Hi, we sell drives to people who build robots and small machines, and they keep asking for a motor to go with them. I'd like an AC servo motor under our label: 5 Nm at 2,000 rpm (1.05 kW), 15 Nm in bursts, with a built-in 2,500-line incremental encoder, 5 V, with index and commutation signals. It runs from our 220 V class drive, which has a 310 V bus and gives 7 A continuous and 20 A peak. Slow moves must feel smooth, so keep cogging under 2% of rated torque. Nothing has to hold when the power is off.

It has to drop into existing machines: 130 mm square flange, 110 h7 pilot in a through bore, four M8 socket screws on a 145 mm circle, put in and tightened from behind the flange. The shaft is plain, 22 h6, reaches 56 mm beyond the flange face and has an M6 hole in its end; hubs are 40 mm long. Our cables end in an M28 x 1.5 plug (17 pins, signals) and an M24 x 1.5 plug (three phases and earth), and both go on from above, near the back. Stay within 170 mm behind the flange face, 100 mm above the shaft's axis with dust caps on, and 7.5 kg. The shaft sees 500 N sideways at its middle and 200 N along it, either way, and the bearings should last 15,000 hours. Machines get hosed down, so IP65 with the cables plugged in, at 0 to 40 °C. Our service people must be able to swap the encoder without pulling the rotor.

We expect about 10,000 a year, from a contract motor maker with its own winding and machining. Dies and moulds are fine at that number, but they have to open straight, with no side slides, and there is nobody to lay coils by hand.

---

## What the machine asks of the motor

Rated power is 5 × 2,000 × 2π/60 = 1,047 W. The side load acts 28 mm ahead of the flange face. With bearing centres 14.5 and 99 mm behind that face, the front bearing carries 500 × 127/84.5 = 751 N and the rear one 251 N. The flange, shaft, bolts and plugs are fixed. The body, the magnetics and the encoder's place are mine to choose.

## Main choices

| Question | Options | Decision |
|---|---|---|
| Body section | Round, 129 mm: only 4 mm of metal outside a 121 mm spigot, so no room for screws. Full square: covers the M8 screws. Cross with hollow corners | Cross: its lobes take the M5 screws, and its hollows leave 8 mm round each M8 axis for a head of 6.5 mm radius |
| Winding | Overlapping coils: need laying in. 12 slots, 8 poles: 24 cogging steps a turn, winding factor 0.87. 12 slots, 10 poles: 60 steps, 0.93 | 12/10, one coil a tooth, wound by a needle |
| Stator housing | Die-cast tube: 1.5° of draft over 85 mm costs 2.2 mm a side. Extrusion | Extrusion: no draft, and it conducts heat better |
| Encoder's place | Behind the receptacles: 149.5 + 26 = 175.5 mm, over the limit. Beneath them | Beneath them |
| Fixed bearing | Rear: heat moves the coupling. Front | Front fixed, rear slides |

## Five newton metres from a 45.5 mm stack

The rotor is 68 mm across its magnets. Rated torque needs 5/0.034 = 147 N over π × 68 × 45.5 = 9,720 mm², or 15 kPa of shear in the gap, and 45 kPa at peak. Ten NdFeB magnets, 18 wide and 4 thick, sit on flats of the rotor core. Their R22 crowns widen the gap toward each pole's edges, which keeps cogging low. The magnetic gap is 1 mm at the crown; a 0.3 mm aramid band leaves 0.7 mm of air.

Each tooth carries 72 turns of 0.75 mm wire, with two parallel branches a phase. I estimate 57 V between lines at 1,000 rpm, hence √3 × 57/104.7 = 0.94 Nm/A: 5.3 A for 5 Nm, and about 16 A for 15 Nm before saturation. At 2,000 rpm the peak is 114 × √2 = 161 V of the bus's 310 V; at 15 Nm the inductive drop comes on top, and has still to be worked out. A phase has about 0.4 Ω cold, so at 5.5 A, which leaves 0.2 Nm for friction and iron loss, hot copper loses 3 × 5.5² × 0.4 × 1.35 = 49 W.

A film liner covers each slot. The 3 mm mouth lets the needle in, and the same 3 mm stays free between finished coils. A moulded wedge then shuts the mouth, and its 1 mm blade parts the coils. The coil ends wrap on 24 pins, and a ring-shaped board joins them in a star.

## Gripping steel with aluminium

The core is 0.2 mm larger than its 120 mm seat. At 150 °C the housing has grown about 0.37 mm, so the core drops in. In service aluminium outgrows steel by 0.0014 mm a kelvin, and at the loose end of the tolerance the fit holds to about 140 °C.

The price is stress. If the housing takes all the strain, the mean is 0.2/120 × 70,000 = 117 MPa; bending in the uneven wall raises my estimate to about 155 MPa. At 0 °C the fit tightens by another 0.028 mm, which makes it 155 × 0.228/0.2 = 177 MPa. The usual 6063-T6 can yield from about 170, so the housing is of 6061-T6, whose minimum yield is 240 MPa. The fit also stretches the rear spigot's seat, so that seat is bored 0.08 mm under size.

## Shaft and bearings

A 22 mm shaft must pass the front bearing, so 25 mm is the next standard bore: a 6205, with a 6204 behind. At the front bearing's centre, bending is 500 × 42.5/1,534 = 14 MPa. Even four times that, for the notch of the circlip groove, is far below the roughly 250 MPa that C45 bears in fatigue, so the interfaces set the shaft's sizes, not its strength.

A screwed plate clamps the front outer ring; a collar and a circlip hold the inner one. The rear outer ring slides under a wave washer of about 150 N, and an O-ring in its seat stops it from spinning. With a 200 N pull added to the preload, the front bearing's equivalent load is 0.56 × 751 + 1.76 × 350 = 1,040 N. At a catalogue rating of 14 kN that gives (14,000/1,040)³ = 2,440 million turns, or about 20,000 hours at 2,000 rpm.

## An encoder that comes off from behind

I buy a 48 mm encoder with its own bearings. It sits on a 9 mm, 1:10 taper under one M4 screw. A flat spring tether stops its body from turning yet lets it follow the shaft's run-out. Flats on the hub serve for phasing, and an M6 screw in the hub jacks it off the taper.

## Keeping the hose out

A lip seal runs on the shaft, with its open side outward. Each shield's spigot has a 2 mm O-ring squeezed by 0.5 mm. Foam gaskets close both ends of the rear housing, and metal stops hold them at 1 mm. The receptacles have rubber gaskets and blind screw holes. Sealing rings lie under the three retainer screws.

## Pieces, materials and processes

| Piece | Material | Process and what it asks |
|---|---|---|
| Front shield, rear shield, rear housing, rear cover | Aluminium A380 | Die casting, straight pull, drafted; seats and faces machined, but the cover only drilled and countersunk |
| Stator housing | Aluminium 6061-T6 | Extrusion, sawn, bored, tapped; one constant section |
| Shaft | Steel C45 | Turned, keyway milled, seats ground; reliefs at ground shoulders |
| Stator and rotor laminations, 130 each | M270-35A, 0.35 mm | Stamped; half-sheared pegs lock the stacks |
| Balance rings | Aluminium 6061-T6 | Turned, shrunk on |
| Bearing retainer | Steel S355 | Stamped, tapped, zinc-plated |
| Encoder tether | Stainless 301 | Stamped from hard strip |
| End insulator, terminal insulator, slot wedges | PA6-GF30 V0 | Injection moulding, drafted |
| Slot liners | PET film | Die-cut, folded hot |
| Stator board | FR4 | Four layers, drilled |
| Housing and cover gaskets | EPDM foam | Die-cut |
| Header grommet | NBR | Rubber moulding |

Aluminium also serves the mass limit: its outer pieces weigh about 2 kg, and in iron they would add some 3 kg. Bearings, seals, magnets, encoder, receptacles and fasteners are bought.

## Leads

Three phase leads run from the power receptacle to a keyed plug on the stator board's header, which reaches through the rear shield. The earth lead has its own screw on that shield. Fifteen thin wires join the signal receptacle to the encoder. Both receptacles arrive wired, and their plugs pass through the ports. Nothing crosses to the rotor.

## Assembly and service

1. Wind the stator, fit wedges and board, solder and varnish; drop it into the hot housing.
2. Build the rotor, and fit the front shield and retainer to it.
3. Screw on the rear shield, then guide the rotor in from the front.
4. Fit the encoder. Direct current holds the rotor while the hub is phased.
5. Fit the rear housing, wired receptacles and cover.

To swap the encoder, remove the cover, plug, hub screw and two tether screws. The new one must be phased again.

## Check against the brief

| Target | Verdict |
|---|---|
| 5 Nm at 2,000 rpm, 15 Nm peak, within 7 and 20 A | To be tested; estimated 5.5 and about 16.5 A with losses |
| Encoder, 2,500 lines, 5 V, index and commutation | Met |
| Cogging under 2% | To be tested; estimated near 1% |
| Flange, pilot, M8 access, shaft | Met as drawn; the M8 heads need 6.5 mm of radius and have 8 mm |
| Plugs | Threads and pin counts met; the receptacles' axes are 33 mm apart, so the coupling nuts' diameters must add up to less than 66 mm, or the receptacles must move apart; the buyer has yet to give these diameters, the key's place and the pin order |
| 40 mm hub | Met: 46 mm at full diameter |
| 170 mm behind the flange face | Met: 149.5 mm |
| 100 mm above the axis | Met: 88.8 mm with caps |
| 7.5 kg | Estimated 6.5 kg; to be weighed |
| 500 N, 200 N, 15,000 h | Fatigue life met by calculation, about 20,000 h; grease life to be tested |
| IP65 | To be tested; cored holes in the rear shield leave under 4 mm of gasket contact beside the rear housing's M4 screws, and must go if it leaks there |
| 0 to 40 °C | To be tested at both ends: the stator housing's grip in the cold, see below, and the winding's temperature at 40 °C, for only its losses are estimated |
| Encoder swap, rotor in place | Met |
| Nothing held with the power off | Met: no brake is fitted |
| Straight dies, no hand-laid coils | Met |
| 10,000 a year | Dies suit it; the maker must confirm that its needle winders manage 120,000 coils |

At 0 °C the stator housing stays below its minimum yield by my estimate, 177 against 240 MPa. That leaves out the rear screw holes, whose last 4.5 mm lie beside the core: the stress there must be worked out, and the holes and their screws made shorter if it passes yield. Before release, cold cycling must still show that the grip survives.

One trade-off that I accept, and two points that stay open:

- The shaft seal goes in from inside, so changing it means taking off the front shield.
- No sensor watches the winding; the drive has to model its heat. If the buyer's drive can't, a sensor must go in; two signal pins are free.
- A rearward push above the preload moves the shaft by the front bearing's end play, and 200 N is above its 150 N. Unless the buyer can allow that, the wave washer must press with more than 200 N; at 220 N the front bearing's axial factor is about 1.68, which still gives about 16,000 hours.

design.py (build123d, millimetres) builds the pieces and their assembly, and ends with product, the parts list, where each made piece names the folder of its shop programs. Its other words: bodies: what moves as one, the first standing still; joins: how the copies of a body hold; joints: a tree, each at 0 in the pose drawn; flexible: thin and springy; cables: drawn only; order: each copy with the way it comes from, and how far; show: about six seconds of the product at work; stands: false if it is held, hung or bolted down; mounted: what a wall, door or bench holds; set: formed after fitting; in_place: wound, tied or threaded where it sits; carries: the load of its use; yearly: how many are made in a year; spec: the ratings, loads, sizes and flows of such a product; drives: what moves each axis; tools: tool points with their payload. Part 1 of 3:

FILE: design.py
"""AC servo motor, 130 mm frame: 1.05 kW, 5 Nm at 2,000 rpm, 12 slots, 10 poles, 2,500-line encoder.

Each piece is drawn with the motor's axis as Z, pointing to the rear, and Y up.
A station (..._AT) is a distance behind the flange face.
"""

from math import atan2, cos, degrees, radians, sin, tan

from build123d import *


# ---- Casting and machining
STOCK = 0.5  # on cast faces that are machined
DRAFT, CORE_DRAFT = 1.5, 3
CAST_FILLET = 1
LEAD_IN = 0.5
EDGE_BREAK = 0.4
DRILL_POINT = 140
PITCH = {2.5: 0.45, 3: 0.5, 4: 0.7, 5: 0.8, 6: 1}
SUNK_HEAD_D = 2.24 * 4  # ISO 10642, M4
CLEARANCE = {2.5: 2.9, 3: 3.4, 4: 4.5, 5: 5.5}

# ---- Flange: 130 frame, pilot 110 h7, four M8 bolts on a 145 circle
FRAME, FLANGE_T, FLANGE_R = 130, 12, 18
AXIS_HEIGHT = FRAME / 2
PILOT_D, PILOT_H = 110, 5
BEAD_RADII, BEAD_H, STEP_DRAFT = (47.3, 50.5), 5.5, 15  # a raised ring between the pilot's rim and the ribs
MOUNT_PCD, MOUNT_HOLE, MOUNT_CORE = 145, 9, 8
SCREW_PCD, SCREW_SPREAD = 134, 15  # a pair of M5 screws astride each diagonal
SCREW_BORE, SCREW_SEAT, SCREW_L = 9.5, 5.5, 16
RIB_COUNT, RIB_W, RIB_H = 6, 8, 4
POCKET_RADII, POCKET_DRAFT, POCKET_CORNER, POCKET_BLEND = (26, 47), 10, 2, 3.5
HUB_D, RECESS_D, RECESS_FLOOR, SHAFT_HOLE = 50, 38, -1.5, 28
RETAINER_PCD, RETAINER_BOSS, RETAINER_BORE, RETAINER_SEAT = 80, 14, 8.5, 2
SEALING_RING = (4.2, 7.9, 1)  # DIN 7603, under each retainer screw
WEB_T, INNER_RIB_W, INNER_RIB_TOP, INNER_HUB_D, INNER_BOSS = 3, 3, 13, 60, 8.5
HUB_GROOVE, HUB_GROOVE_FLOOR, RETAINER_LEAD, RETAINER_LEAD_END = (20, 23.5), 0.5, 3.8, 8  # cored
CORNER_WALL, CORNER_FLOOR, MOUNT_BOSS, SCREW_BOSS = 3, 6.5, 15, 11.5  # pockets behind the flange's corners
FLANGE_PIN, FLANGE_PIN_AT, DOWEL_LEAD = 3.6, (61, 15.5), 2.7  # cored

# ---- Body: one cross-shaped section from the flange to the cover
BODY_W, SHOULDER, RELIEF_R, LOBE_R = 129, 40.5, 17, 6
HOUSING_L, SHIELD_T, REAR_L, COVER_T = 85, 11, 35, 4.5
GASKET_T, GASKET_GAP = 1.5, 1  # closed-cell EPDM, free and squeezed
SHIELD_AT = FLANGE_T + HOUSING_L
REAR_AT = SHIELD_AT + SHIELD_T + GASKET_GAP
COVER_AT = REAR_AT + REAR_L + GASKET_GAP

# ---- Spigots of both shields, with O-rings 118 x 2, and dowels ISO 2338
SPIGOT_D, SPIGOT_PLAY, SPIGOT_L, SPIGOT_BORE = 121, 0.03, 6, 114  # H7/h6
ORING_BORE, ORING_CORD, GROOVE_W, GROOVE_FROM = 118, 2, 2.7, 1.5
EXTRUDED_BORE, SPIGOT_SEAT_L = 115, 7
HOUSING_THREAD, HOUSING_DRILL = 13, 16
DOWEL_D, DOWEL_L, DOWEL_REAM, DOWEL_DRILL, DOWEL_PILOT = 3, 8, 4, 5, 2.8
DOWEL_SLIP, DOWEL_SLIP_SINK = 3.2, 4  # a dowel is pressed into one piece and has 0.2 of play in the other, so that it fights neither a spigot nor its twin
FRONT_DOWEL, FRONT_DOWEL_DRILL, SHIELD_DOWEL = (25.5, -60), 8, (58, -33.5)

# ---- Bearings and seal (bore, outside, width)
FRONT_BEARING, REAR_BEARING, SEAL = (25, 52, 15), (20, 47, 14), (25, 35, 5)
INNER_RING_WALL, RING_GAP = 4.3, 0.3
JOURNAL_FIT, SEAT_FIT = 0.01, 0.01  # k5 and H6
SEAL_AT, FRONT_BEARING_AT, REAR_BEARING_AT = 0, 7, 92
FRONT_RELIEF_D, RETAINER_DRAW = 47, 0.15  # the plate springs so far before it seats on its bosses
RETAINER_AT = FRONT_BEARING_AT + FRONT_BEARING[2]
RETAINER_T, RETAINER_HOLE, RETAINER_SIDE, RETAINER_TIP, RETAINER_CORNER = 4, 43, 35, 47, 6
CIRCLIP_T, CIRCLIP_GROOVE_D, CIRCLIP_GROOVE_W = 1.2, 23.9, 1.3  # DIN 471, 25 mm
CREEP_RING, CREEP_GROOVE_D, CREEP_GROOVE_W, CREEP_RING_AT = (46.5, 1.5), 49.5, 2.1, 96  # lets the rear ring slide, but not spin
SHIM = (37, 46.8, 0.5)
WAVE_D, WAVE_T, WAVE_ROOM, WAVE_BITE, WAVES = (38, 46), 0.6, 2, 0.2, 3  # preloads both bearings, past the creep ring's friction

# ---- Stator
SHEET, SHEETS, STACK_AT = 0.35, 130, 40
STACK_L = SHEET * SHEETS
INTERLOCK_D, INTERLOCK_H, INTERLOCK_PLAY = 2, 0.2, 0.2  # half-sheared pegs, each pressed into the pit of the next sheet
SLOTS, STATOR_D, STATOR_BORE = 12, 120, 70
SHRINK_FIT = 0.2  # the aluminium grows 0.0014 a kelvin more than the steel: at the top of H7 it grips up to 140 C
SEAT_SPREAD = 0.08  # that fit stretches the rear spigot's seat by so much, so it is bored that much under size
SLOT_ANGLE = 360 / SLOTS
STATOR_TURN = SLOT_ANGLE / 2  # a slot, not a tooth, lies on the level
TOOTH_W, SHOE_BACK, SHOE_TIP, SLOT_BOTTOM, SLOT_MOUTH, SLOT_CORNER = 10.5, 37.5, 35.5, 54, 3, 0.5
SLOT_CENTRE = (SLOT_BOTTOM + TOOTH_W / 2) / (1 + sin(radians(STATOR_TURN)))  # of the round bottom, which meets both flanks
SLOT_R = SLOT_BOTTOM - SLOT_CENTRE
PEG_PCD, PEG_HOLE, PEG_D, PEG_L, PEGS = 110, 2.5, 2.3, 3, 3
NOTCH_D, NOTCHES = 3, 6  # keys for the stacking jig
LINER_T, LINER_LIP = 0.25, 3.2  # the lips cover the shoes' backs up to the slot's mouth
INSULATOR_D, INSULATOR_BORE, INSULATOR_T, INSULATOR_H = 114, 71, 2.5, 12  # with the liner, 2.75 of creepage at the core's ends
CROWN, INSULATOR_WALL, INNER_WALL_H, MOULD_DRAFT = 1, 2, 11.9, 0.6  # the inner walls back the board when the plug is pushed in
LINER_L = STACK_L + 2 * INSULATOR_T
STATOR_KEY_SPAN, STATOR_KEY_W, STATOR_KEY_H, STATOR_KEY_PLAY = (55, 59.4), 6, 4, 0.3  # only clocks the stator as it drops into the warm housing
COIL_SPAN, NEEDLE_LANE, WIRE_D = (38.3, 51.4), SLOT_MOUTH, 0.75  # the winding needle runs between the finished coils
WEDGE_W, WEDGE_BACK, WEDGE_BLADE, WEDGE_TIP, WEDGE_NOSE = 7.8, 38.5, 1, 53.3, 1
WEDGE_ROOT_R = WEDGE_BLADE / 2
POST_R, POST, POST_H = 53, (3.2, 11.6), 9  # on each tooth's root, for the two ends of its coil
TERMINAL_D, TERMINAL_L, TERMINAL_IN, TERMINAL_SPAN, WRAP_L = 1.2, 10, 4, 8, 2
TERMINAL_FIT = 0.15  # the pin's knurl bites so far into its moulded hole
STUD_D, STUD_HOLE, STUD_HEAD, STUD_TEETH = 2, 2.2, (3.2, 0.8), (1, 5, 6, 9)  # two astride the header; the board fits one way only
BOARD_D, BOARD_BORE, BOARD_T, TERMINAL_HOLE, LEAD_OVER = 111, 66, 1.6, 1.5, 1.2
BOARD_AT = STACK_AT + STACK_L + INSULATOR_H
HEADER, HEADER_R, HEADER_ANGLE, HEADER_PITCH = (8.5, 21, 14), 41, 180, 6.35
HEADER_PIN, HEADER_PIN_TOP, HEADER_HOLE, HEADER_WALL, HEADER_FLOOR = 1.6, 12, 1.9, 1, 4
POWER_PLUG_L, CRIMP_D, PLUG_GRIP = 20, 3, 0.02
COLLAR_STEP, COLLAR_L = 0.4, 2  # the collar by which a contact sits in its insulator

# ---- Rotor
POLES, YOKE_FLAT, NIB_H = 10, 30, 0.8
CORE_SEAT_D, CORE_FIT = 28, 0.03  # H7/s6, pressed cold
KEYWAY_W, KEYWAY_FLOOR, KEYWAY_FROM, TAB_W, TAB_TIP = 5, 11.5, 39.5, 4.8, 12  # a tab on each sheet lines up the flats and drives the shaft
MAGNET_W, MAGNET_L, MAGNET_D, BAND_T = 18, 45, 68, 0.3
MAGNET_CROWN = 22  # widens the gap toward each pole's edges, which keeps the cogging near 1% of the rated torque
VENT_PCD, VENT_D, ROTOR_INTERLOCK_PCD = 43, 8, 52
RING_D, RING_T, RING_FIT, RING_RECESS = 66, 4, 0.06, (55, 0.3)  # the recess clears the interlocks
RING_BORE = CORE_SEAT_D + CORE_FIT - RING_FIT

# ---- Shaft: 22 h6, with a countersunk M6 end hole
SHAFT_D, SHAFT_OUT, SHAFT_CHAMFER = 22, 56, 1.5
SHOULDER_AT = -6.5  # a pulley or coupling seats here, clear of the shield
TRACK_D = 24.9  # the seal's track, h11: the front bearing passes over it without touching
END_THREAD, END_DRILL, END_SINK = 15, 20, 8
UNDERCUT_W, UNDERCUT_DEPTH, UNDERCUT_RAMP, UNDERCUT_R = 2, 0.25, 0.9, 0.6  # DIN 509 E, at each ground shoulder
COLLAR_D, TAIL_D = 32, 14
TAPER_AT, TAPER_D, TAPER_L, TAPER = 114, 9, 10, 1 / 10  # the encoder's 9 mm 1:10 taper
TAPER_THREAD, TAPER_DRILL, TAPER_SINK = 9, 12, 5
TAIL_END = TAPER_AT - UNDERCUT_W

# ---- Rear shield, from its seat on the housing
SHIELD_WEB = (6.5, 10.5)
SHIELD_PIN, SHIELD_PIN_FLOOR, SIDE_PIN_AT, TOP_PIN_AT = 5, 3.5, (59, 22), (22, 59)  # cored
SHORT_PIN, SHORT_PIN_FLOOR, SHORT_PINS_AT = 4.4, 7, ((49.5, 35), (58.5, 35), (37, 49.5))  # cored
SHIELD_LAND_D, REAR_HUB_D, REAR_HUB_TOP, TAIL_HOLE = 100, 56, 14.5, 20
REAR_RIB_W, REAR_RIB_H = 3, 3
TETHER_PCD, TETHER_BOSS, TETHER_BOSS_TOP, TETHER_THREAD, TETHER_DRILL = 60, 8, 18, 7, 8.5
EARTH_R, EARTH_ANGLE, EARTH_BOSS, EARTH_BOSS_TOP = 41, 120, 11, 13.5
WINDOW, WINDOW_R, GROMMET_LIP, GROMMET_LIP_T, GROMMET_BITE = (12, 24.5), 2.5, 1, 1.5, 0.15

# ---- Rear housing and cover
REAR_PROUD, REAR_DRAFT = 0.2, 1
PAD_W = 69
REAR_WALL, REAR_TOP_WALL, REAR_FLANGE_T, REAR_OPENING, ROOM_RELIEF_R = 3.5, 6.5, 3, 100, 18
REAR_SCREW, REAR_THREAD, REAR_DRILL, REAR_DOWEL = (54, 30), 7.5, 8.8, (57, -16)
COVER_PCD, COVER_BOSS, COVER_THREAD, COVER_DRILL, COVER_SINK = 114, 10.6, 8.5, 10.5, 9.2
BOSS_CORE, BOSS_CORE_TOP, TAP_LEAD, TAP_LEAD_L = 6, 22, 3.1, 5.5  # cored
COVER_EDGE_R = 1.5
COVER_WALL, COVER_RECESS_D, COVER_LIP, LIP_PLAY = 2.5, 100, (40, 2.5, 3), 0.2
REAR_END_INSET = REAR_L * tan(radians(REAR_DRAFT)) - REAR_PROUD
ROOM_SIDE = BODY_W / 2 - REAR_END_INSET - REAR_WALL
ROOM_TOP = BODY_W / 2 - REAR_END_INSET - REAR_TOP_WALL
GASKET_INSET, GASKET_BORE = 0.3, REAR_OPENING + 2
SPACER, SPACER_HOLE = (4.1, 8, GASKET_GAP), 7.8  # stops for the housing's screws, captive in the gasket
COVER_PAD, COVER_PAD_HOLE, GASKET_EYE = 6.5, 6.8, 13  # stops for the cover's screws

# ---- Encoder and earth lug
ENCODER_D, ENCODER_L, ENCODER_PAD, ENCODER_PAD_D, ENCODER_PCD, ENCODER_THREAD = 48, 26, 1, 7, 32, 7
ENCODER_BASE, ENCODER_CAP_FROM, ENCODER_CAP_T, ENCODER_POST, ENCODER_POST_PCD = 11, 8, 1, 4, 41
ENCODER_HUB_D, ENCODER_HUB_BORE, ENCODER_WEB, DISC_SEAT_D = 14, 9, (11, 15), 20
DISC_D, DISC_T, DISC_FROM, TRACK_R, LAMP_D, SENSOR, DISC_GAP = 35, 1, 13.5, 15, 5, 6, 0.3
ENCODER_BOARD_FROM, ENCODER_BOARD_T, LINE_DRIVER = 16, 1.2, (4, 10, 1.5)
ENCODER_SOCKET, ENCODER_PLUG, ENCODER_PLUG_L, ENCODER_PLUG_IN, WIRES, WIRE_PITCH = (10, 14, 6), (12, 4), 8, 4, 15, 1.25
HUB_FLATS, HUB_PROUD, JACK_THREAD = 12, 3, 6  # a spanner phases the hub; an M6 screw in its web jacks it off the taper
TETHER_T, TETHER_SLOT, TETHER_ARM, TETHER_CORNER = 0.3, 4, 1.5, 0.6
TETHER_FRAME, TETHER_WINDOW, TETHER_POST = (27, 25), (20.5, 20), 4  # half sizes of the frame, outside and inside
TETHER_INNER_PAD, TETHER_OUTER_PAD = (3, 3.5), (6, 3.5)  # half sizes
LUG_T, LUG_L, LUG_BARREL, LUG_ANGLE, LOCK_WASHER = 0.8, 14, 3.6, 30, (4.3, 8, 0.5)
TETHER_AT = SHIELD_AT + TETHER_BOSS_TOP
ENCODER_AT = TETHER_AT + TETHER_T

# ---- Receptacles: threads M28 x 1.5 and M24 x 1.5
SOCKET_AT = REAR_AT + REAR_L / 2
SOCKET_FLANGE_T, SOCKET_COLLAR, SOCKET_CORNER, SHELL_WALL = 3.5, 8, 3.5, 2.5
SOCKET_GASKET_T, SOCKET_GAP, SOCKET_THREAD, SOCKET_DRILL = 1, 0.8, 4.5, 5.3  # blind, so that no water follows a screw
SOCKET_TAIL, CUP_END, INSERT_TOP, PIN_TOP = 7, 12, 11, 19
SIGNAL = dict(x=17, thread=28, flange=33, holes=25, height=22, port=20, pin=1.5, rings=((0, 1), (3.6, 5), (7.2, 11)))
POWER = dict(x=-16, thread=24, flange=31, holes=23, height=21.5, port=24, pin=2.5, rings=((5, 4),))  # the port passes the wired plug
EARTH_LINK_W, EARTH_LINK_T = 4, 0.5
CAP_T, CAP_GRIP, SIGNAL_CAP_D, POWER_CAP_D, CAP_RIM_D = 1.5, 0.05, 31, 26.5, 33
SIGNAL_CAP_L, POWER_CAP_L, POWER_RIM = 12, 13, (32.5, 3)
LABEL, LABEL_AT, STICKER, FILM_T = (29, 44), 60, (20, 11), 0.1

UPRIGHT, HANGING = (Align.CENTER, Align.CENTER, Align.MIN), (Align.CENTER, Align.CENTER, Align.MAX)


def polar(r, angle):
    return r * cos(radians(angle)), r * sin(radians(angle))


def turned_by(point, angle):
    """A corner (x, y, and perhaps a radius) turned about the origin."""
    c, s = polar(1, angle)
    return (point[0] * c - point[1] * s, point[0] * s + point[1] * c, *point[2:])


def lean(height, angle):
    return height * tan(radians(angle))


def four(x, y):
    return [(x, y), (-x, y), (-x, -y), (x, -y)]


MOUNT_HOLES = [polar(MOUNT_PCD / 2, 45 + 90 * k) for k in range(4)]
FLANGE_SCREWS = [polar(SCREW_PCD / 2, 45 + 90 * k + side * SCREW_SPREAD) for k in range(4) for side in (-1, 1)]
SHIELD_SCREWS = four(*polar(SCREW_PCD / 2, 45 + SCREW_SPREAD))
RETAINER_SCREWS = [polar(RETAINER_PCD / 2, 90 + 120 * k) for k in range(3)]
REAR_SCREWS = four(*REAR_SCREW)
REAR_DOWELS = four(*REAR_DOWEL)[:2]
COVER_SCREWS = [polar(COVER_PCD / 2, 45 + 90 * k) for k in range(4)]
TETHER_SCREWS = [polar(TETHER_PCD / 2, angle) for angle in (90, 270)]
ENCODER_SCREWS = [polar(ENCODER_PCD / 2, angle) for angle in (0, 180)]
EARTH_SCREW = polar(EARTH_R, EARTH_ANGLE)
HEADER_CENTRE = polar(HEADER_R, HEADER_ANGLE)
HEADER_PINS = [turned_by((HEADER_R, k * HEADER_PITCH), HEADER_ANGLE) for k in (-1, 0, 1)]
TOOTH_ANGLES = [STATOR_TURN + k * SLOT_ANGLE for k in range(SLOTS)]
COIL_ENDS = [(POST_R, side * TERMINAL_SPAN / 2) for side in (-1, 1)]
TERMINALS = [turned_by(end, angle) for angle in TOOTH_ANGLES for end in COIL_ENDS]
STUDS = [polar(POST_R, TOOTH_ANGLES[k]) for k in STUD_TEETH]
STATOR_INTERLOCKS = [polar(PEG_PCD / 2, angle) for angle in TOOTH_ANGLES[1::2]]
ROTOR_INTERLOCKS = [polar(ROTOR_INTERLOCK_PCD / 2, (k + 0.5) * 360 / POLES) for k in range(0, POLES, 2)]


# ---- Sketches and cutters that several pieces share


def outline(corners, plane=Plane.XY):
    """A polygon; a corner's third value rounds it."""
    with BuildSketch() as shape:
        Polygon(*[corner[:2] for corner in corners], align=None)
        for x, y, radius in (corner for corner in corners if len(corner) == 3):
            fillet(shape.vertices().sort_by_distance((x, y, 0))[0], radius)
    face = shape.face()
    return plane * (face if face.normal_at().Z > 0 else -face)


def half_section(*corners):
    """Corners (radius, height) to revolve about Z."""
    return outline(corners, Plane.XZ)


def body_corners(inset=0):
    """The body's section, with a hollow at each corner for the mounting bolts' key."""
    side, shoulder = BODY_W / 2 - inset, SHOULDER - inset
    quarter = [(side, shoulder, LOBE_R - inset), (shoulder, shoulder, RELIEF_R + inset), (shoulder, side, LOBE_R - inset)]
    return [turned_by(corner, 90 * k) for k in range(4) for corner in quarter]


def drilled(d, depth, core, core_depth, sink=0):
    """A tapped or reamed blind hole from z = 0 downward, ending in the drill's point."""
    point = core / 2 / tan(radians(DRILL_POINT / 2))
    mouth = [(sink / 2, 0), (d / 2, (d - sink) / 2)] if sink else [(d / 2, 0)]
    with BuildPart() as cutter:
        revolve(half_section((0, 0), *mouth, (d / 2, -depth), (core / 2, -depth), (core / 2, -core_depth), (0, -core_depth - point)), Axis.Z)
    return cutter.part


def tapped(d, depth, drill_depth, sink=0):
    return drilled(d, depth, d - PITCH[d], drill_depth, sink)


def dowel_hole():
    """Reamed, for the end that is pressed in."""
    return drilled(DOWEL_D, DOWEL_REAM, DOWEL_PILOT, DOWEL_DRILL, DOWEL_D + LEAD_IN)


def slip_hole(depth=DOWEL_DRILL):
    """Drilled, for a dowel's free end."""
    with BuildPart() as cutter:
        revolve(half_section((0, 0), (DOWEL_SLIP_SINK / 2, 0), (DOWEL_SLIP / 2, (DOWEL_SLIP - DOWEL_SLIP_SINK) / 2), (DOWEL_SLIP / 2, -depth),
                             (0, -depth - lean(DOWEL_SLIP / 2, 90 - DRILL_POINT / 2))), Axis.Z)
    return cutter.part


def stepped_hole(bore, seat, hole, length):
    """A counterbored hole from z = 0 upward, with a chamfered mouth."""
    edge = LEAD_IN / 2
    with BuildPart() as cutter:
        revolve(half_section((0, 0), (bore / 2 + edge, 0), (bore / 2, edge), (bore / 2, seat), (hole / 2, seat), (hole / 2, length), (0, length)), Axis.Z)
    return cutter.part


def facing_front(z=0):
    """Turns a cutter or a screw over, so that it goes in from the front."""
    return Location((0, 0, z), (180, 0, 0))


def ring(bore, outside, width):
    with BuildPart() as part:
        with BuildSketch():
            Circle(outside / 2)
            Circle(bore / 2, mode=Mode.SUBTRACT)
        extrude(amount=width)
    return part.part


def sharp_corners(sketch):
    """The vertices at which a sketch's outline has a kink."""
    ends = [(edge @ t, edge % t) for edge in sketch.edges() for t in (0, 1)]
    ways = [[way for point, way in ends if (point - Vector(v)).length < 1e-4] for v in sketch.vertices()]
    return [v for v, (a, b) in zip(sketch.vertices(), ways) if abs(a.dot(b)) < 0.99]


def pockets(radii, rib, boss, blend, to_rim=False):
    """Six sectors between ribs; every other rib has a boss for a retainer screw."""
    with BuildSketch() as sectors:
        Circle(radii[1])
        Circle(radii[0], mode=Mode.SUBTRACT)
        with PolarLocations(sum(radii) / 2, RIB_COUNT, 90):
            Rectangle(radii[1], rib, mode=Mode.SUBTRACT)
        with PolarLocations(RETAINER_PCD / 2, len(RETAINER_SCREWS), 90):
            Circle(boss / 2, mode=Mode.SUBTRACT)
            if to_rim:
                Rectangle(boss, boss, align=(Align.MIN, Align.CENTER), mode=Mode.SUBTRACT)
        fillet([v for v in sharp_corners(sectors) if Vector(v).length < radii[1] - 1], blend)
        fillet(sharp_corners(sectors), POCKET_CORNER)
    return sectors.sketch


def core_pin(d, z, depth, angle=CORE_DRAFT):
    """A tapered pin of the die, d across at the level z; a negative depth goes down."""
    with BuildPart() as pin:
        revolve(half_section((0, z), (d / 2, z), (d / 2 - lean(abs(depth), angle), z + depth, 0.6 * CAST_FILLET), (0, z + depth)), Axis.Z)
    return pin.part


def drafted(face, z, height, angle, end_radius=0):
    """A level face raised from z (lowered, if height is negative), narrowing by the draft angle."""
    base = Plane((0, 0, z), z_dir=(0, 0, height))
    with BuildPart() as prism:
        extrude(Pos(0, 0, z) * face, amount=abs(height), dir=base.z_dir)
        draft(prism.faces().filter_by(Plane.XY, reverse=True), base, angle)
        if end_radius:
            fillet(prism.faces().sort_by(Axis(base.origin, base.z_dir))[-1].edges(), end_radius)
    return prism.part


def spigot_path(seat, way):
    """The turned outside of a shield's spigot, from its tip to its seat; way is the direction of the tip."""
    r, root = (SPIGOT_D - SPIGOT_PLAY) / 2, ORING_BORE / 2
    steps = [(r - LEAD_IN, SPIGOT_L), (r, SPIGOT_L - LEAD_IN), (r, GROOVE_FROM + GROOVE_W), (root, GROOVE_FROM + GROOVE_W), (root, GROOVE_FROM), (r, GROOVE_FROM), (r, 0)]
    return [(x, seat + way * z) for x, z in steps]



FRONT_HUB_END = RETAINER_AT - RETAINER_DRAW


def front_shield_casting():
    tip, hub_top = FLANGE_T + SPIGOT_L, FRONT_HUB_END + STOCK
    spigot, pilot = SPIGOT_D / 2 + STOCK, PILOT_D / 2 + STOCK
    seat, seal, recess = FRONT_BEARING[1] / 2 - STOCK, SEAL[1] / 2 - STOCK, RECESS_D / 2 - STOCK
    shoulder, groove_lean = FRONT_BEARING_AT + STOCK, lean(FRONT_BEARING_AT - HUB_GROOVE_FLOOR, CORE_DRAFT + 1)
    with BuildPart() as casting:
        with BuildSketch(Plane.XY.offset(-STOCK)):
            RectangleRounded(FRAME, FRAME, FLANGE_R)
        extrude(amount=FLANGE_T + 2 * STOCK, taper=DRAFT)
        # pilot ring, bead, ribbed face and hub in front; spigot behind
        revolve(half_section(
            (0, -PILOT_H), (HUB_D / 2 - lean(PILOT_H - RIB_H, STEP_DRAFT), -PILOT_H), (HUB_D / 2, -RIB_H), (BEAD_RADII[0], -RIB_H),
            (BEAD_RADII[0] + lean(BEAD_H - RIB_H, STEP_DRAFT), -BEAD_H), (BEAD_RADII[1] - lean(BEAD_H - PILOT_H, STEP_DRAFT), -BEAD_H), (BEAD_RADII[1], -PILOT_H),
            (pilot - lean(PILOT_H, DRAFT), -PILOT_H), (pilot, -STOCK), (pilot, FLANGE_T), (spigot, FLANGE_T), (spigot - lean(SPIGOT_L, DRAFT), tip),
            (SPIGOT_BORE / 2 + lean(SPIGOT_L, CORE_DRAFT), tip), (SPIGOT_BORE / 2, INNER_RIB_TOP), (0, INNER_RIB_TOP)), Axis.Z)
        # bearing hub with three bosses for the retainer screws
        with BuildSketch(mode=Mode.PRIVATE) as hub:
            Circle(INNER_HUB_D / 2)
            with PolarLocations(RETAINER_PCD / 2, len(RETAINER_SCREWS), 90):
                Circle(INNER_BOSS / 2)
                Rectangle(RETAINER_PCD / 2, INNER_RIB_W - 0.5, align=(Align.MAX, Align.CENTER))
            fillet(sharp_corners(hub), POCKET_CORNER)
        add(drafted(hub.face(), INNER_RIB_TOP, hub_top - INNER_RIB_TOP, DRAFT))
        front = pockets(POCKET_RADII, RIB_W, RETAINER_BOSS, POCKET_BLEND, to_rim=True)
        add([drafted(face, -RIB_H, RIB_H, POCKET_DRAFT, CAST_FILLET) for face in front.faces()], mode=Mode.SUBTRACT)
        # pockets between the inner ribs
        back = pockets(((INNER_HUB_D + 1) / 2, (SPIGOT_BORE - 0.2) / 2), INNER_RIB_W, INNER_BOSS + 1, POCKET_CORNER)
        add([drafted(face, INNER_RIB_TOP, WEB_T - INNER_RIB_TOP, CORE_DRAFT, CAST_FILLET) for face in back.faces()], mode=Mode.SUBTRACT)
        # pockets behind the corners
        with BuildSketch(mode=Mode.PRIVATE) as corner:
            RectangleRounded(FRAME - 2 * CORNER_WALL, FRAME - 2 * CORNER_WALL, FLANGE_R - CORNER_WALL)
            Polygon((0, 0), *[(2 * x, 2 * y) for x, y in FLANGE_SCREWS[:2]], align=None, mode=Mode.INTERSECT)
            Circle(spigot + STOCK, mode=Mode.SUBTRACT)
            with Locations(FLANGE_SCREWS[:2]):
                Circle(SCREW_BOSS / 2, mode=Mode.SUBTRACT)
            with Locations(MOUNT_HOLES[0]):
                Circle(MOUNT_BOSS / 2, mode=Mode.SUBTRACT)
                Rectangle(MOUNT_BOSS, MOUNT_BOSS, align=(Align.MIN, Align.MIN), mode=Mode.SUBTRACT)
            fillet(sharp_corners(corner), 1.5 * CAST_FILLET)
        back_face = FLANGE_T + STOCK
        with PolarLocations(0, len(MOUNT_HOLES)):
            add(drafted(corner.face(), back_face, CORNER_FLOOR - back_face, CORE_DRAFT, 0.8 * CAST_FILLET), mode=Mode.SUBTRACT)
        with Locations(four(*FLANGE_PIN_AT) + four(*FLANGE_PIN_AT[::-1])):
            add(core_pin(FLANGE_PIN, back_face, WEB_T - back_face), mode=Mode.SUBTRACT)
        with Locations([xy for xy in four(*FRONT_DOWEL) + four(*FRONT_DOWEL[::-1]) if xy != FRONT_DOWEL]):
            add(core_pin(FLANGE_PIN, back_face, SHORT_PIN_FLOOR - back_face), mode=Mode.SUBTRACT)
        with Locations(FRONT_DOWEL):
            add(core_pin(DOWEL_LEAD, back_face, -FRONT_DOWEL_DRILL, 2), mode=Mode.SUBTRACT)
        # cored bore, with a groove round the seal's seat
        revolve(half_section(
            (0, -PILOT_H), (recess, -PILOT_H), (recess - lean(PILOT_H, CORE_DRAFT), RECESS_FLOOR - STOCK, CAST_FILLET), (SHAFT_HOLE / 2 - STOCK, RECESS_FLOOR - STOCK),
            (SHAFT_HOLE / 2 - STOCK - lean(1.5, CORE_DRAFT), -STOCK), (SHAFT_HOLE / 2 - STOCK, SEAL_AT + STOCK), (seal - lean(SEAL[2], CORE_DRAFT), SEAL_AT + STOCK, CAST_FILLET),
            (seal, shoulder), (HUB_GROOVE[0], shoulder), (HUB_GROOVE[0] + groove_lean, HUB_GROOVE_FLOOR, CAST_FILLET), (HUB_GROOVE[1] - groove_lean, HUB_GROOVE_FLOOR, CAST_FILLET),
            (HUB_GROOVE[1], shoulder), (seat - lean(FRONT_BEARING[2], DRAFT), shoulder, CAST_FILLET), (seat, hub_top), (0, hub_top)), Axis.Z, mode=Mode.SUBTRACT)
        # cored holes and counterbores
        with Locations(FLANGE_SCREWS):
            add(core_pin(SCREW_BORE - 2 * STOCK, -STOCK, SCREW_SEAT), mode=Mode.SUBTRACT)
        with Locations(RETAINER_SCREWS):
            add(core_pin(RETAINER_BORE - 2 * STOCK, -RIB_H, RIB_H + RETAINER_SEAT - STOCK) + core_pin(RETAINER_LEAD, 0, RETAINER_LEAD_END), mode=Mode.SUBTRACT)
        with Locations([(x, y, -STOCK) for x, y in MOUNT_HOLES]):
            Cone(MOUNT_CORE / 2 - lean(FLANGE_T, CORE_DRAFT), MOUNT_CORE / 2, FLANGE_T + 2 * STOCK, align=UPRIGHT, mode=Mode.SUBTRACT)
    return casting.part


def make_front_shield():
    pilot, seat, seal = PILOT_D / 2, (FRONT_BEARING[1] + SEAT_FIT) / 2, SEAL[1] / 2
    seal_end, far = SEAL_AT + SEAL[2], FRAME
    with BuildPart() as shield:
        add(front_shield_casting())
        # flange face and pilot
        revolve(half_section((pilot - LEAD_IN, -PILOT_H), (pilot, LEAD_IN - PILOT_H), (pilot, 0), (far, 0), (far, -PILOT_H)), Axis.Z, mode=Mode.SUBTRACT)
        # seat for the housing, and the spigot with its O-ring groove
        revolve(half_section(*spigot_path(FLANGE_T, 1), (far, FLANGE_T), (far, FLANGE_T + SPIGOT_L)), Axis.Z, mode=Mode.SUBTRACT)
        # recess, shaft hole, seal seat, bearing seat and hub face
        revolve(half_section(
            (0, -PILOT_H), (RECESS_D / 2, -PILOT_H), (RECESS_D / 2, RECESS_FLOOR), (SHAFT_HOLE / 2, RECESS_FLOOR), (SHAFT_HOLE / 2, SEAL_AT), (seal, SEAL_AT),
            (seal, seal_end), (seal + LEAD_IN, seal_end + LEAD_IN), (FRONT_RELIEF_D / 2, seal_end + LEAD_IN), (FRONT_RELIEF_D / 2, FRONT_BEARING_AT), (seat, FRONT_BEARING_AT),
            (seat, FRONT_HUB_END - LEAD_IN), (seat + LEAD_IN, FRONT_HUB_END), (pilot, FRONT_HUB_END), (pilot, RETAINER_AT + 1), (0, RETAINER_AT + 1)), Axis.Z, mode=Mode.SUBTRACT)
        with Locations(MOUNT_HOLES):
            add(stepped_hole(MOUNT_HOLE, FLANGE_T, MOUNT_CORE, FLANGE_T + 1), mode=Mode.SUBTRACT)
        with Locations(FLANGE_SCREWS):
            add(stepped_hole(SCREW_BORE, SCREW_SEAT, CLEARANCE[5], FLANGE_T), mode=Mode.SUBTRACT)
        with Locations([(x, y, -RIB_H) for x, y in RETAINER_SCREWS]):
            add(stepped_hole(RETAINER_BORE, RIB_H + RETAINER_SEAT, CLEARANCE[4], RIB_H + RETAINER_AT), mode=Mode.SUBTRACT)
        with Locations((*FRONT_DOWEL, FLANGE_T)):
            add(slip_hole(FRONT_DOWEL_DRILL), mode=Mode.SUBTRACT)
    return shield.part


# ---- Stator housing

STATOR_STOP = STACK_AT - FLANGE_T


def stator_key(play=0):
    (root, tip), side = STATOR_KEY_SPAN, STATOR_KEY_W / 2 + play
    return outline([turned_by(corner, STATOR_TURN) for corner in ((root, -side), (tip + play, -side, CAST_FILLET), (tip + play, side, CAST_FILLET), (root, side))])


def extruded_bore():
    """With a groove for the stator's key."""
    with BuildSketch() as bore:
        Circle(EXTRUDED_BORE / 2)
        add(stator_key(STATOR_KEY_PLAY))
    return bore.face()


def make_stator_housing():
    spigot, rear, seat = SPIGOT_D / 2, (SPIGOT_D - SEAT_SPREAD) / 2, STATOR_D / 2
    with BuildPart() as housing:
        with BuildSketch():
            add(outline(body_corners()))
            add(extruded_bore(), mode=Mode.SUBTRACT)
        extrude(amount=HOUSING_L)
        # spigot seats, and the stator's seat down to its shoulder
        revolve(half_section((0, 0), (spigot + LEAD_IN, 0), (spigot, 2 * LEAD_IN), (spigot, SPIGOT_SEAT_L), (0, SPIGOT_SEAT_L)), Axis.Z, mode=Mode.SUBTRACT)
        revolve(half_section(
            (0, STATOR_STOP), (seat, STATOR_STOP), (seat, HOUSING_L - SPIGOT_SEAT_L - 2 * LEAD_IN), (rear, HOUSING_L - SPIGOT_SEAT_L), (rear, HOUSING_L - 2 * LEAD_IN),
            (rear + LEAD_IN, HOUSING_L), (0, HOUSING_L)), Axis.Z, mode=Mode.SUBTRACT)
        thread = tapped(5, HOUSING_THREAD, HOUSING_DRILL)
        with Locations(FLANGE_SCREWS):
            add(facing_front() * thread, mode=Mode.SUBTRACT)
        with Locations([(x, y, HOUSING_L) for x, y in SHIELD_SCREWS]):
            add(thread, mode=Mode.SUBTRACT)
        with Locations(Pos(*FRONT_DOWEL) * facing_front(), Pos(*SHIELD_DOWEL, HOUSING_L)):
            add(dowel_hole(), mode=Mode.SUBTRACT)
    return housing.part



REAR_SEAT_FROM = REAR_BEARING_AT - SHIELD_AT - LEAD_IN
REAR_SEAT_FLOOR = REAR_BEARING_AT + REAR_BEARING[2] + SHIM[2] + WAVE_ROOM - SHIELD_AT


def rear_shield_casting():
    spigot, hub, seat = SPIGOT_D / 2 + STOCK, REAR_HUB_D / 2, REAR_BEARING[1] / 2 - STOCK
    under, over = SHIELD_WEB
    top, mouth, floor = SHIELD_T + STOCK, REAR_SEAT_FROM - STOCK, REAR_SEAT_FLOOR - STOCK
    with BuildPart() as casting:
        add(drafted(outline(body_corners()), -STOCK, SHIELD_T + 2 * STOCK, DRAFT))
        revolve(half_section((0, -STOCK), (SPIGOT_BORE / 2 + 1, -STOCK), (SPIGOT_BORE / 2 + 1, over), (SHIELD_LAND_D / 2 - 1, over), (SHIELD_LAND_D / 2, top), (0, top)), Axis.Z, mode=Mode.SUBTRACT)
        # spigot, web and bearing hub
        revolve(half_section(
            (spigot, 0), (spigot, -STOCK), (spigot - lean(SPIGOT_L, DRAFT), -SPIGOT_L), (SPIGOT_BORE / 2 + lean(under + SPIGOT_L, 2), -SPIGOT_L), (SPIGOT_BORE / 2, under, 2 * CAST_FILLET),
            (hub, under, 2 * CAST_FILLET), (hub - lean(under - mouth, CORE_DRAFT), mouth), (seat, mouth), (seat - lean(floor - mouth, DRAFT), floor, CAST_FILLET),
            (TAIL_HOLE / 2, floor), (TAIL_HOLE / 2 + lean(REAR_HUB_TOP - floor, CORE_DRAFT), REAR_HUB_TOP), (hub - lean(REAR_HUB_TOP - over, CORE_DRAFT), REAR_HUB_TOP, CAST_FILLET),
            (hub, over, CAST_FILLET), (spigot, over)), Axis.Z)
        # ribs that run down from the hub, bosses for the tether and the earth screw
        rib = outline([(hub - 1, over - 1), (hub - 1, over + REAR_RIB_H), (hub + 2, over + REAR_RIB_H), (SHIELD_LAND_D / 2 - 2, over), (SHIELD_LAND_D / 2 - 2, over - 1)], Plane.XZ)
        with PolarLocations(0, RIB_COUNT, 90):
            add(Solid.extrude(Pos(0, REAR_RIB_W / 2) * rib, (0, -REAR_RIB_W, 0)))
        for places, d, face in ((TETHER_SCREWS, TETHER_BOSS, TETHER_BOSS_TOP), ([EARTH_SCREW], EARTH_BOSS, EARTH_BOSS_TOP)):
            height = face + STOCK - over
            with Locations([(x, y, over) for x, y in places]):
                Cone(d / 2 + lean(height, CORE_DRAFT), d / 2, height, align=UPRIGHT)
        # cored counterbores, leads and lightening holes in the lobes
        with Locations(SHIELD_SCREWS):
            add(core_pin(SCREW_BORE - 2 * STOCK, top, -SCREW_SEAT), mode=Mode.SUBTRACT)
        with Locations(REAR_SCREWS):
            add(core_pin(TAP_LEAD, top, -TAP_LEAD_L), mode=Mode.SUBTRACT)
        with Locations(four(*SIDE_PIN_AT) + four(*TOP_PIN_AT)):
            add(core_pin(SHIELD_PIN, top, SHIELD_PIN_FLOOR - top), mode=Mode.SUBTRACT)
        with Locations([place for xy in SHORT_PINS_AT for place in four(*xy)]):
            add(core_pin(SHORT_PIN, top, SHORT_PIN_FLOOR - top), mode=Mode.SUBTRACT)
        # window for the stator's header
        with BuildSketch(Plane.XY.offset(under)):
            with Locations(HEADER_CENTRE):
                RectangleRounded(*WINDOW, WINDOW_R)
        extrude(amount=over - under, taper=CORE_DRAFT, mode=Mode.SUBTRACT)
    return casting.part


def make_rear_shield():
    seat, far = (REAR_BEARING[1] + SEAT_FIT) / 2, FRAME
    with BuildPart() as shield:
        add(rear_shield_casting())
        revolve(half_section(*spigot_path(0, -1), (far, 0), (far, -SPIGOT_L)), Axis.Z, mode=Mode.SUBTRACT)
        # bearing seat, down to the wave washer's floor
        revolve(half_section(
            (0, -SPIGOT_L), (REAR_HUB_D / 2, -SPIGOT_L), (REAR_HUB_D / 2, REAR_SEAT_FROM), (seat + LEAD_IN, REAR_SEAT_FROM), (seat, REAR_SEAT_FROM + LEAD_IN),
            (seat, REAR_SEAT_FLOOR), (0, REAR_SEAT_FLOOR)), Axis.Z, mode=Mode.SUBTRACT)
        with Locations((0, 0, CREEP_RING_AT - SHIELD_AT)):
            Cylinder(CREEP_GROOVE_D / 2, CREEP_GROOVE_W, mode=Mode.SUBTRACT)
        # gasket land and boss faces
        with Locations((0, 0, SHIELD_T)):
            add(ring(SHIELD_LAND_D - 3, 2 * far, 1), mode=Mode.SUBTRACT)
        with Locations([(x, y, TETHER_BOSS_TOP) for x, y in TETHER_SCREWS], (*EARTH_SCREW, EARTH_BOSS_TOP)):
            Cylinder(EARTH_BOSS / 2 + 0.5, 1, align=UPRIGHT, mode=Mode.SUBTRACT)
        with Locations(SHIELD_SCREWS):
            add(facing_front(SHIELD_T) * stepped_hole(SCREW_BORE, SCREW_SEAT, CLEARANCE[5], SHIELD_T), mode=Mode.SUBTRACT)
        with Locations([(x, y, SHIELD_T) for x, y in REAR_SCREWS]):
            add(tapped(4, REAR_THREAD, REAR_DRILL), mode=Mode.SUBTRACT)
        with Locations([(x, y, TETHER_BOSS_TOP) for x, y in TETHER_SCREWS]):
            add(tapped(3, TETHER_THREAD, TETHER_DRILL), mode=Mode.SUBTRACT)
        with Locations((*EARTH_SCREW, EARTH_BOSS_TOP)):
            Hole(2, EARTH_BOSS_TOP)
        with Locations([(x, y, SHIELD_T) for x, y in REAR_DOWELS]):
            add(dowel_hole(), mode=Mode.SUBTRACT)
        with Locations(SHIELD_DOWEL):
            add(facing_front() * slip_hole(), mode=Mode.SUBTRACT)
    return shield.part


# ---- Rear housing, cover and their gaskets


def encoder_room(boss=COVER_BOSS):
    """The rear housing's mouth, with a boss in each hollow for the cover's screws."""
    shoulder = SHOULDER - REAR_END_INSET - REAR_WALL
    lobe = LOBE_R - REAR_END_INSET - REAR_WALL
    right = [(shoulder, -ROOM_SIDE, lobe), (shoulder, -shoulder, ROOM_RELIEF_R), (ROOM_SIDE, -shoulder, lobe),
             (ROOM_SIDE, shoulder, lobe), (shoulder, shoulder, ROOM_RELIEF_R), (shoulder, ROOM_TOP, lobe)]
    with BuildSketch() as room:
        add(outline(right + [(-x, y, r) for x, y, r in reversed(right)]))
        with Locations(COVER_SCREWS):
            Circle(boss / 2, mode=Mode.SUBTRACT)
        fillet(sharp_corners(room), POCKET_CORNER)
    return room.face()


def socket_screws(socket):
    """(x, z) of a receptacle's four screws on the rear housing."""
    return [(socket["x"] + x, REAR_L / 2 + z) for x, z in four(socket["holes"] / 2, socket["holes"] / 2)]


def rear_rim(z, inset=0):
    """Corners of the rear housing's drafted outside at the level z."""
    return body_corners(lean(z + STOCK, REAR_DRAFT) - REAR_PROUD + inset)


def rim_chamfer(z, way):
    """What the chamfer mill takes off the rim of the face at z; way leads into the metal."""
    with BuildPart() as cutter:
        extrude(Plane.XY.offset(z) * outline(four(FRAME, FRAME)), amount=1, dir=(0, 0, way))
        add(drafted(outline(rear_rim(z, EDGE_BREAK)), z, way, -45), mode=Mode.SUBTRACT)
    return cutter.part


def rear_housing_casting():
    length = REAR_L + 2 * STOCK
    with BuildPart() as casting:
        add(drafted(outline(body_corners(-REAR_PROUD)), -STOCK, length, REAR_DRAFT))
        # pad for the receptacles
        with BuildSketch(Plane.XY.offset(-STOCK)):
            with Locations((0, BODY_W / 2 - 1)):
                Rectangle(PAD_W, 2 * (1.3 + lean(length, REAR_DRAFT)))
        extrude(amount=length, taper=REAR_DRAFT)
        add(drafted(encoder_room(), REAR_L + STOCK, REAR_FLANGE_T - REAR_L - STOCK, DRAFT, 0.8), mode=Mode.SUBTRACT)
        with Locations(COVER_SCREWS):  # the bosses are cored from both ends
            add(core_pin(BOSS_CORE, -STOCK, BOSS_CORE_TOP + STOCK, 2.2), mode=Mode.SUBTRACT)
            add(core_pin(TAP_LEAD, REAR_L + STOCK, -TAP_LEAD_L), mode=Mode.SUBTRACT)
        with Locations((0, 0, -STOCK)):
            Cone(REAR_OPENING / 2 - lean(REAR_FLANGE_T + STOCK, CORE_DRAFT), REAR_OPENING / 2, REAR_FLANGE_T + STOCK, align=UPRIGHT, mode=Mode.SUBTRACT)
    return casting.part


def make_rear_housing():
    top = Plane((0, BODY_W / 2, 0), x_dir=(1, 0, 0), z_dir=(0, 1, 0))
    with BuildPart() as housing:
        add(rear_housing_casting())
        split(bisect_by=Plane.XY, keep=Keep.TOP)
        split(bisect_by=Plane.XY.offset(REAR_L), keep=Keep.BOTTOM)
        split(bisect_by=top, keep=Keep.BOTTOM)
        add([rim_chamfer(0, 1), rim_chamfer(REAR_L, -1)], mode=Mode.SUBTRACT)
        with Locations([(x, y, REAR_FLANGE_T) for x, y in REAR_SCREWS]):
            Hole(CLEARANCE[4] / 2, REAR_FLANGE_T)
        with Locations(REAR_DOWELS):
            add(facing_front() * slip_hole(), mode=Mode.SUBTRACT)
        with Locations([(x, y, REAR_L) for x, y in COVER_SCREWS]):
            add(tapped(4, COVER_THREAD, COVER_DRILL), mode=Mode.SUBTRACT)
        with BuildSketch(top):
            for socket in (SIGNAL, POWER):
                with Locations((socket["x"], -REAR_L / 2)):
                    Circle(socket["port"] / 2)
        extrude(amount=-(REAR_TOP_WALL + 3), mode=Mode.SUBTRACT)
        with Locations(top), Locations([(x, -z) for socket in (SIGNAL, POWER) for x, z in socket_screws(socket)]):
            add(tapped(3, SOCKET_THREAD, SOCKET_DRILL), mode=Mode.SUBTRACT)
    return housing.part


def rear_cover_casting():
    length, width, height = COVER_LIP
    with BuildPart() as casting:
        add(drafted(outline(body_corners(REAR_END_INSET)), 0, COVER_T, CORE_DRAFT, COVER_EDGE_R))
        # recess, and four lips that locate it in the housing
        recess = COVER_T - COVER_WALL
        revolve(half_section((0, 0), (COVER_RECESS_D / 2, 0), (COVER_RECESS_D / 2 - recess, recess, 2 * CAST_FILLET), (0, recess)), Axis.Z, mode=Mode.SUBTRACT)
        with BuildSketch(mode=Mode.PRIVATE) as lips:
            for angle, wall in ((0, ROOM_SIDE), (90, ROOM_TOP), (180, ROOM_SIDE), (270, ROOM_SIDE)):
                with Locations(polar(wall - LIP_PLAY - width / 2, angle)):
                    RectangleRounded(width, length, CAST_FILLET, rotation=angle)
        add([drafted(face, 0, -height, CORE_DRAFT) for face in lips.faces()])
        with Locations(COVER_SCREWS):
            Cone(COVER_PAD / 2 - lean(GASKET_GAP, CORE_DRAFT), COVER_PAD / 2, GASKET_GAP, align=HANGING)
    return casting.part


def make_rear_cover():
    with BuildPart() as cover:
        add(rear_cover_casting())
        with Locations([(x, y, COVER_T) for x, y in COVER_SCREWS]):
            CounterSinkHole(CLEARANCE[4] / 2, COVER_SINK / 2, COVER_T + GASKET_GAP, 90)
    return cover.part


def make_housing_gasket():
    with BuildPart() as gasket:
        with BuildSketch():
            add(outline(body_corners(GASKET_INSET)))
            Circle(GASKET_BORE / 2, mode=Mode.SUBTRACT)
            with Locations(REAR_SCREWS):
                Circle(SPACER_HOLE / 2, mode=Mode.SUBTRACT)
            with Locations(REAR_DOWELS):
                Circle(CLEARANCE[3] / 2, mode=Mode.SUBTRACT)
        extrude(amount=GASKET_T)
    return gasket.part


def make_cover_gasket():
    with BuildPart() as gasket:
        with BuildSketch():
            add(outline(body_corners(REAR_END_INSET + GASKET_INSET)))
            add(encoder_room(GASKET_EYE), mode=Mode.SUBTRACT)
            with Locations(COVER_SCREWS):
                Circle(COVER_PAD_HOLE / 2, mode=Mode.SUBTRACT)
        extrude(amount=GASKET_T)
    return gasket.part


def make_header_grommet():
    depth = SHIELD_WEB[1] - SHIELD_WEB[0]
    with BuildPart() as grommet:
        with BuildSketch():
            RectangleRounded(WINDOW[0] + 2 * GROMMET_LIP, WINDOW[1] + 2 * GROMMET_LIP, WINDOW_R + GROMMET_LIP)
        extrude(amount=GROMMET_LIP_T)
        with BuildSketch():
            RectangleRounded(*WINDOW, WINDOW_R)
        extrude(amount=-depth)
        with BuildSketch():
            RectangleRounded(HEADER[0] - 2 * GROMMET_BITE, HEADER[1] - 2 * GROMMET_BITE, CAST_FILLET)
        extrude(amount=depth, both=True, mode=Mode.SUBTRACT)
        chamfer(grommet.faces().sort_by(Axis.Z)[0].outer_wire().edges(), LEAD_IN)
    return grommet.part


# ---- Stator


FLANK_END = SLOT_CENTRE * cos(radians(STATOR_TURN))  # along the tooth
SHOE_HALF = SHOE_TIP * tan(radians(STATOR_TURN)) - SLOT_MOUTH / 2 / cos(radians(STATOR_TURN))
SHOE_ANGLE = degrees(atan2(SHOE_HALF - TOOTH_W / 2, SHOE_BACK - SHOE_TIP))  # between the flank and the shoe's back


def flank(x):
    """A point on the lower flank of the slot that lies along X."""
    return turned_by((x, TOOTH_W / 2), -STATOR_TURN)


def shoe(along, off=0):
    """A point on the back of that flank's shoe, or off it in the slot."""
    (x, y), (dx, dy) = flank(SHOE_BACK), turned_by((along, -off), 180 - SHOE_ANGLE - STATOR_TURN)
    return x + dx, y + dy


def across(points):
    """The same points on the slot's other side."""
    return [(x, -y, *radius) for x, y, *radius in reversed(points)]


def slot_section():
    """A pear-shaped slot between parallel teeth, with a shoe at each side of its mouth."""
    side = [(STATOR_BORE / 2 - 1, -SLOT_MOUTH / 2), turned_by((SHOE_TIP, SHOE_HALF), -STATOR_TURN), flank(SHOE_BACK), flank(FLANK_END)]
    other = across(side)
    with BuildSketch() as slot:
        with BuildLine():
            Polyline(*other, *side)
            ThreePointArc(side[-1], (SLOT_BOTTOM, 0), other[0])
        make_face()
        fillet([slot.vertices().sort_by_distance((*corner, 0))[0] for corner in (side[2], other[1])], SLOT_CORNER)
    return slot.face()

def make_stator_lamination():
    with BuildPart() as lamination:
        with BuildSketch():
            Circle((STATOR_D + SHRINK_FIT) / 2)
            Circle(STATOR_BORE / 2, mode=Mode.SUBTRACT)
            with PolarLocations(0, SLOTS):
                add(slot_section(), mode=Mode.SUBTRACT)
            with PolarLocations(PEG_PCD / 2, 2 * PEGS, STATOR_TURN):
                Circle(PEG_HOLE / 2, mode=Mode.SUBTRACT)
            with PolarLocations(STATOR_D / 2, NOTCHES, -STATOR_TURN):
                Circle(NOTCH_D / 2, mode=Mode.SUBTRACT)
        extrude(amount=SHEET)
        with Locations(STATOR_INTERLOCKS):
            Cylinder(INTERLOCK_D / 2, SHEET + INTERLOCK_H, align=UPRIGHT)
            Cylinder(INTERLOCK_D / 2, INTERLOCK_H, align=UPRIGHT, mode=Mode.SUBTRACT)
    return lamination.part


def make_slot_liner():
    side = [shoe(LINER_LIP), flank(SHOE_BACK), flank(FLANK_END)]
    other = across(side)
    with BuildPart() as liner:
        with BuildSketch():
            with BuildLine():
                FilletPolyline(*side, radius=SLOT_CORNER)
                ThreePointArc(side[-1], (SLOT_BOTTOM, 0), other[0])
                FilletPolyline(*other, radius=SLOT_CORNER)
                offset(amount=LINER_T, side=Side.LEFT)
            make_face()
        extrude(amount=LINER_L, dir=(0, 0, 1))
    return liner.part


def make_slot_wedge():
    """Its head lies on the liner's lips and shuts the slot's mouth; its blade parts the two coils. X is radial, Y runs along the slot."""
    root, blade, half = shoe(LINER_LIP, LINER_T), WEDGE_BLADE / 2, LINER_L / 2
    wing = (root[0] + lean(WEDGE_W / 2 + root[1], 90 - SHOE_ANGLE - STATOR_TURN), -WEDGE_W / 2)
    side = [root, wing, (WEDGE_BACK, -WEDGE_W / 2), (WEDGE_BACK + lean(WEDGE_W / 2, CORE_DRAFT), -blade, WEDGE_ROOT_R), (WEDGE_TIP, -blade)]
    with BuildPart() as wedge:
        extrude(outline(side + across(side), Plane.XZ), amount=half, both=True)
        with BuildSketch(Plane.YZ):  # both ends are pointed, to find their way in
            Polygon((-half, 0), (WEDGE_NOSE - half, -WEDGE_W), (half - WEDGE_NOSE, -WEDGE_W), (half, 0), (half - WEDGE_NOSE, WEDGE_W), (WEDGE_NOSE - half, WEDGE_W), align=None)
        extrude(amount=SLOT_BOTTOM, mode=Mode.INTERSECT)
    return wedge.part


def insulator_frame():
    """A plate with the core's outline, and a rounded crown on each tooth between the walls that keep its coil."""
    with BuildPart() as frame:
        with BuildSketch():
            Circle(INSULATOR_D / 2)
            Circle(INSULATOR_BORE / 2, mode=Mode.SUBTRACT)
            with PolarLocations(0, SLOTS):
                add(slot_section(), mode=Mode.SUBTRACT)
        extrude(amount=INSULATOR_T)
        with BuildSketch(Plane.YZ.offset(SHOE_BACK)) as crown:
            with Locations((0, (INSULATOR_T + CROWN) / 2)):
                Rectangle(TOOTH_W, INSULATOR_T + CROWN)
            fillet(crown.vertices().group_by(Axis.Y)[-1], CROWN)
        bridge = extrude(amount=SLOT_BOTTOM - SHOE_BACK + LEAD_IN, mode=Mode.PRIVATE)
        with PolarLocations(0, SLOTS, STATOR_TURN):
            add(bridge)
        with BuildSketch(Plane.XY.offset(INSULATOR_T)):
            with PolarLocations(COIL_SPAN[0] - INSULATOR_WALL / 2, SLOTS, STATOR_TURN):
                Rectangle(INSULATOR_WALL, TOOTH_W - 0.5)
        extrude(amount=INNER_WALL_H - INSULATOR_T, taper=MOULD_DRAFT)
        inner, slope = SLOT_BOTTOM + 0.1, lean(INSULATOR_H - INSULATOR_T, MOULD_DRAFT)
        revolve(half_section((inner, INSULATOR_T), (inner + INSULATOR_WALL, INSULATOR_T), (inner + INSULATOR_WALL - slope, INSULATOR_H), (inner + slope, INSULATOR_H)), Axis.Z)
        with PolarLocations(PEG_PCD / 2, PEGS, STATOR_TURN):
            Cone(PEG_D / 2 - lean(PEG_L, CORE_DRAFT), PEG_D / 2, PEG_L, align=HANGING)
    return frame.part


def make_end_insulator():
    with BuildPart() as insulator:
        add(insulator_frame())
        add(drafted(stator_key(), 0, STATOR_KEY_H, CORE_DRAFT))
    return insulator.part


def terminal_insulator_moulding(stud_l):
    """The rear insulator: on each tooth's root a post for two terminal pins, and on four of them a stud for the board."""
    with BuildPart() as insulator:
        add(insulator_frame())
        with BuildSketch(Plane.XY.offset(INSULATOR_T + CROWN)):  # the outer wall opens behind each post
            with PolarLocations(SLOT_BOTTOM, SLOTS, STATOR_TURN):
                Rectangle(4 * INSULATOR_WALL, POST[1] - POST[0])
        extrude(amount=INSULATOR_H, taper=-MOULD_DRAFT, mode=Mode.SUBTRACT)
        with BuildSketch(Plane.XY.offset(POST_H)):  # and leaves room to wrap the wire
            with PolarLocations(SLOT_BOTTOM, SLOTS, STATOR_TURN):
                Rectangle(4 * INSULATOR_WALL, POST[1] + INSULATOR_WALL)
        extrude(amount=INSULATOR_H, taper=-MOULD_DRAFT, mode=Mode.SUBTRACT)
        with BuildSketch(mode=Mode.PRIVATE) as post:
            with Locations((POST_R, 0)):
                RectangleRounded(*POST, CROWN)
        with PolarLocations(0, SLOTS, STATOR_TURN):
            add(drafted(post.face(), INSULATOR_T, POST_H - INSULATOR_T, MOULD_DRAFT))
        with Locations([(x, y, POST_H) for x, y in TERMINALS]):
            Cylinder((TERMINAL_D - TERMINAL_FIT) / 2, TERMINAL_IN, align=HANGING, mode=Mode.SUBTRACT)
        with Locations([(x, y, INSULATOR_H) for x, y in STUDS]):
            boss = POST[0] / 2 - 0.1
            Cone(boss, boss - lean(INSULATOR_H - POST_H, MOULD_DRAFT), INSULATOR_H - POST_H, align=HANGING)
            Cylinder(STUD_D / 2, stud_l, align=UPRIGHT)
        with Locations(STATOR_INTERLOCKS):  # room for the last sheet's pegs
            Cylinder(INTERLOCK_D / 2 + INTERLOCK_PLAY, INTERLOCK_H + INTERLOCK_PLAY, align=UPRIGHT, mode=Mode.SUBTRACT)
    return insulator.part


def make_terminal_insulator():
    """With its studs staked hot over the board."""
    with BuildPart() as insulator:
        add(terminal_insulator_moulding(BOARD_T))
        with Locations([(x, y, INSULATOR_H + BOARD_T) for x, y in STUDS]):
            Cylinder(STUD_HEAD[0] / 2, STUD_HEAD[1], align=UPRIGHT)
    return insulator.part


def make_terminal_pin():
    with BuildPart() as pin:
        Cylinder(TERMINAL_D / 2, TERMINAL_L, align=UPRIGHT)
        chamfer(pin.edges().filter_by(GeomType.CIRCLE), TERMINAL_D / 4)
    return pin.part
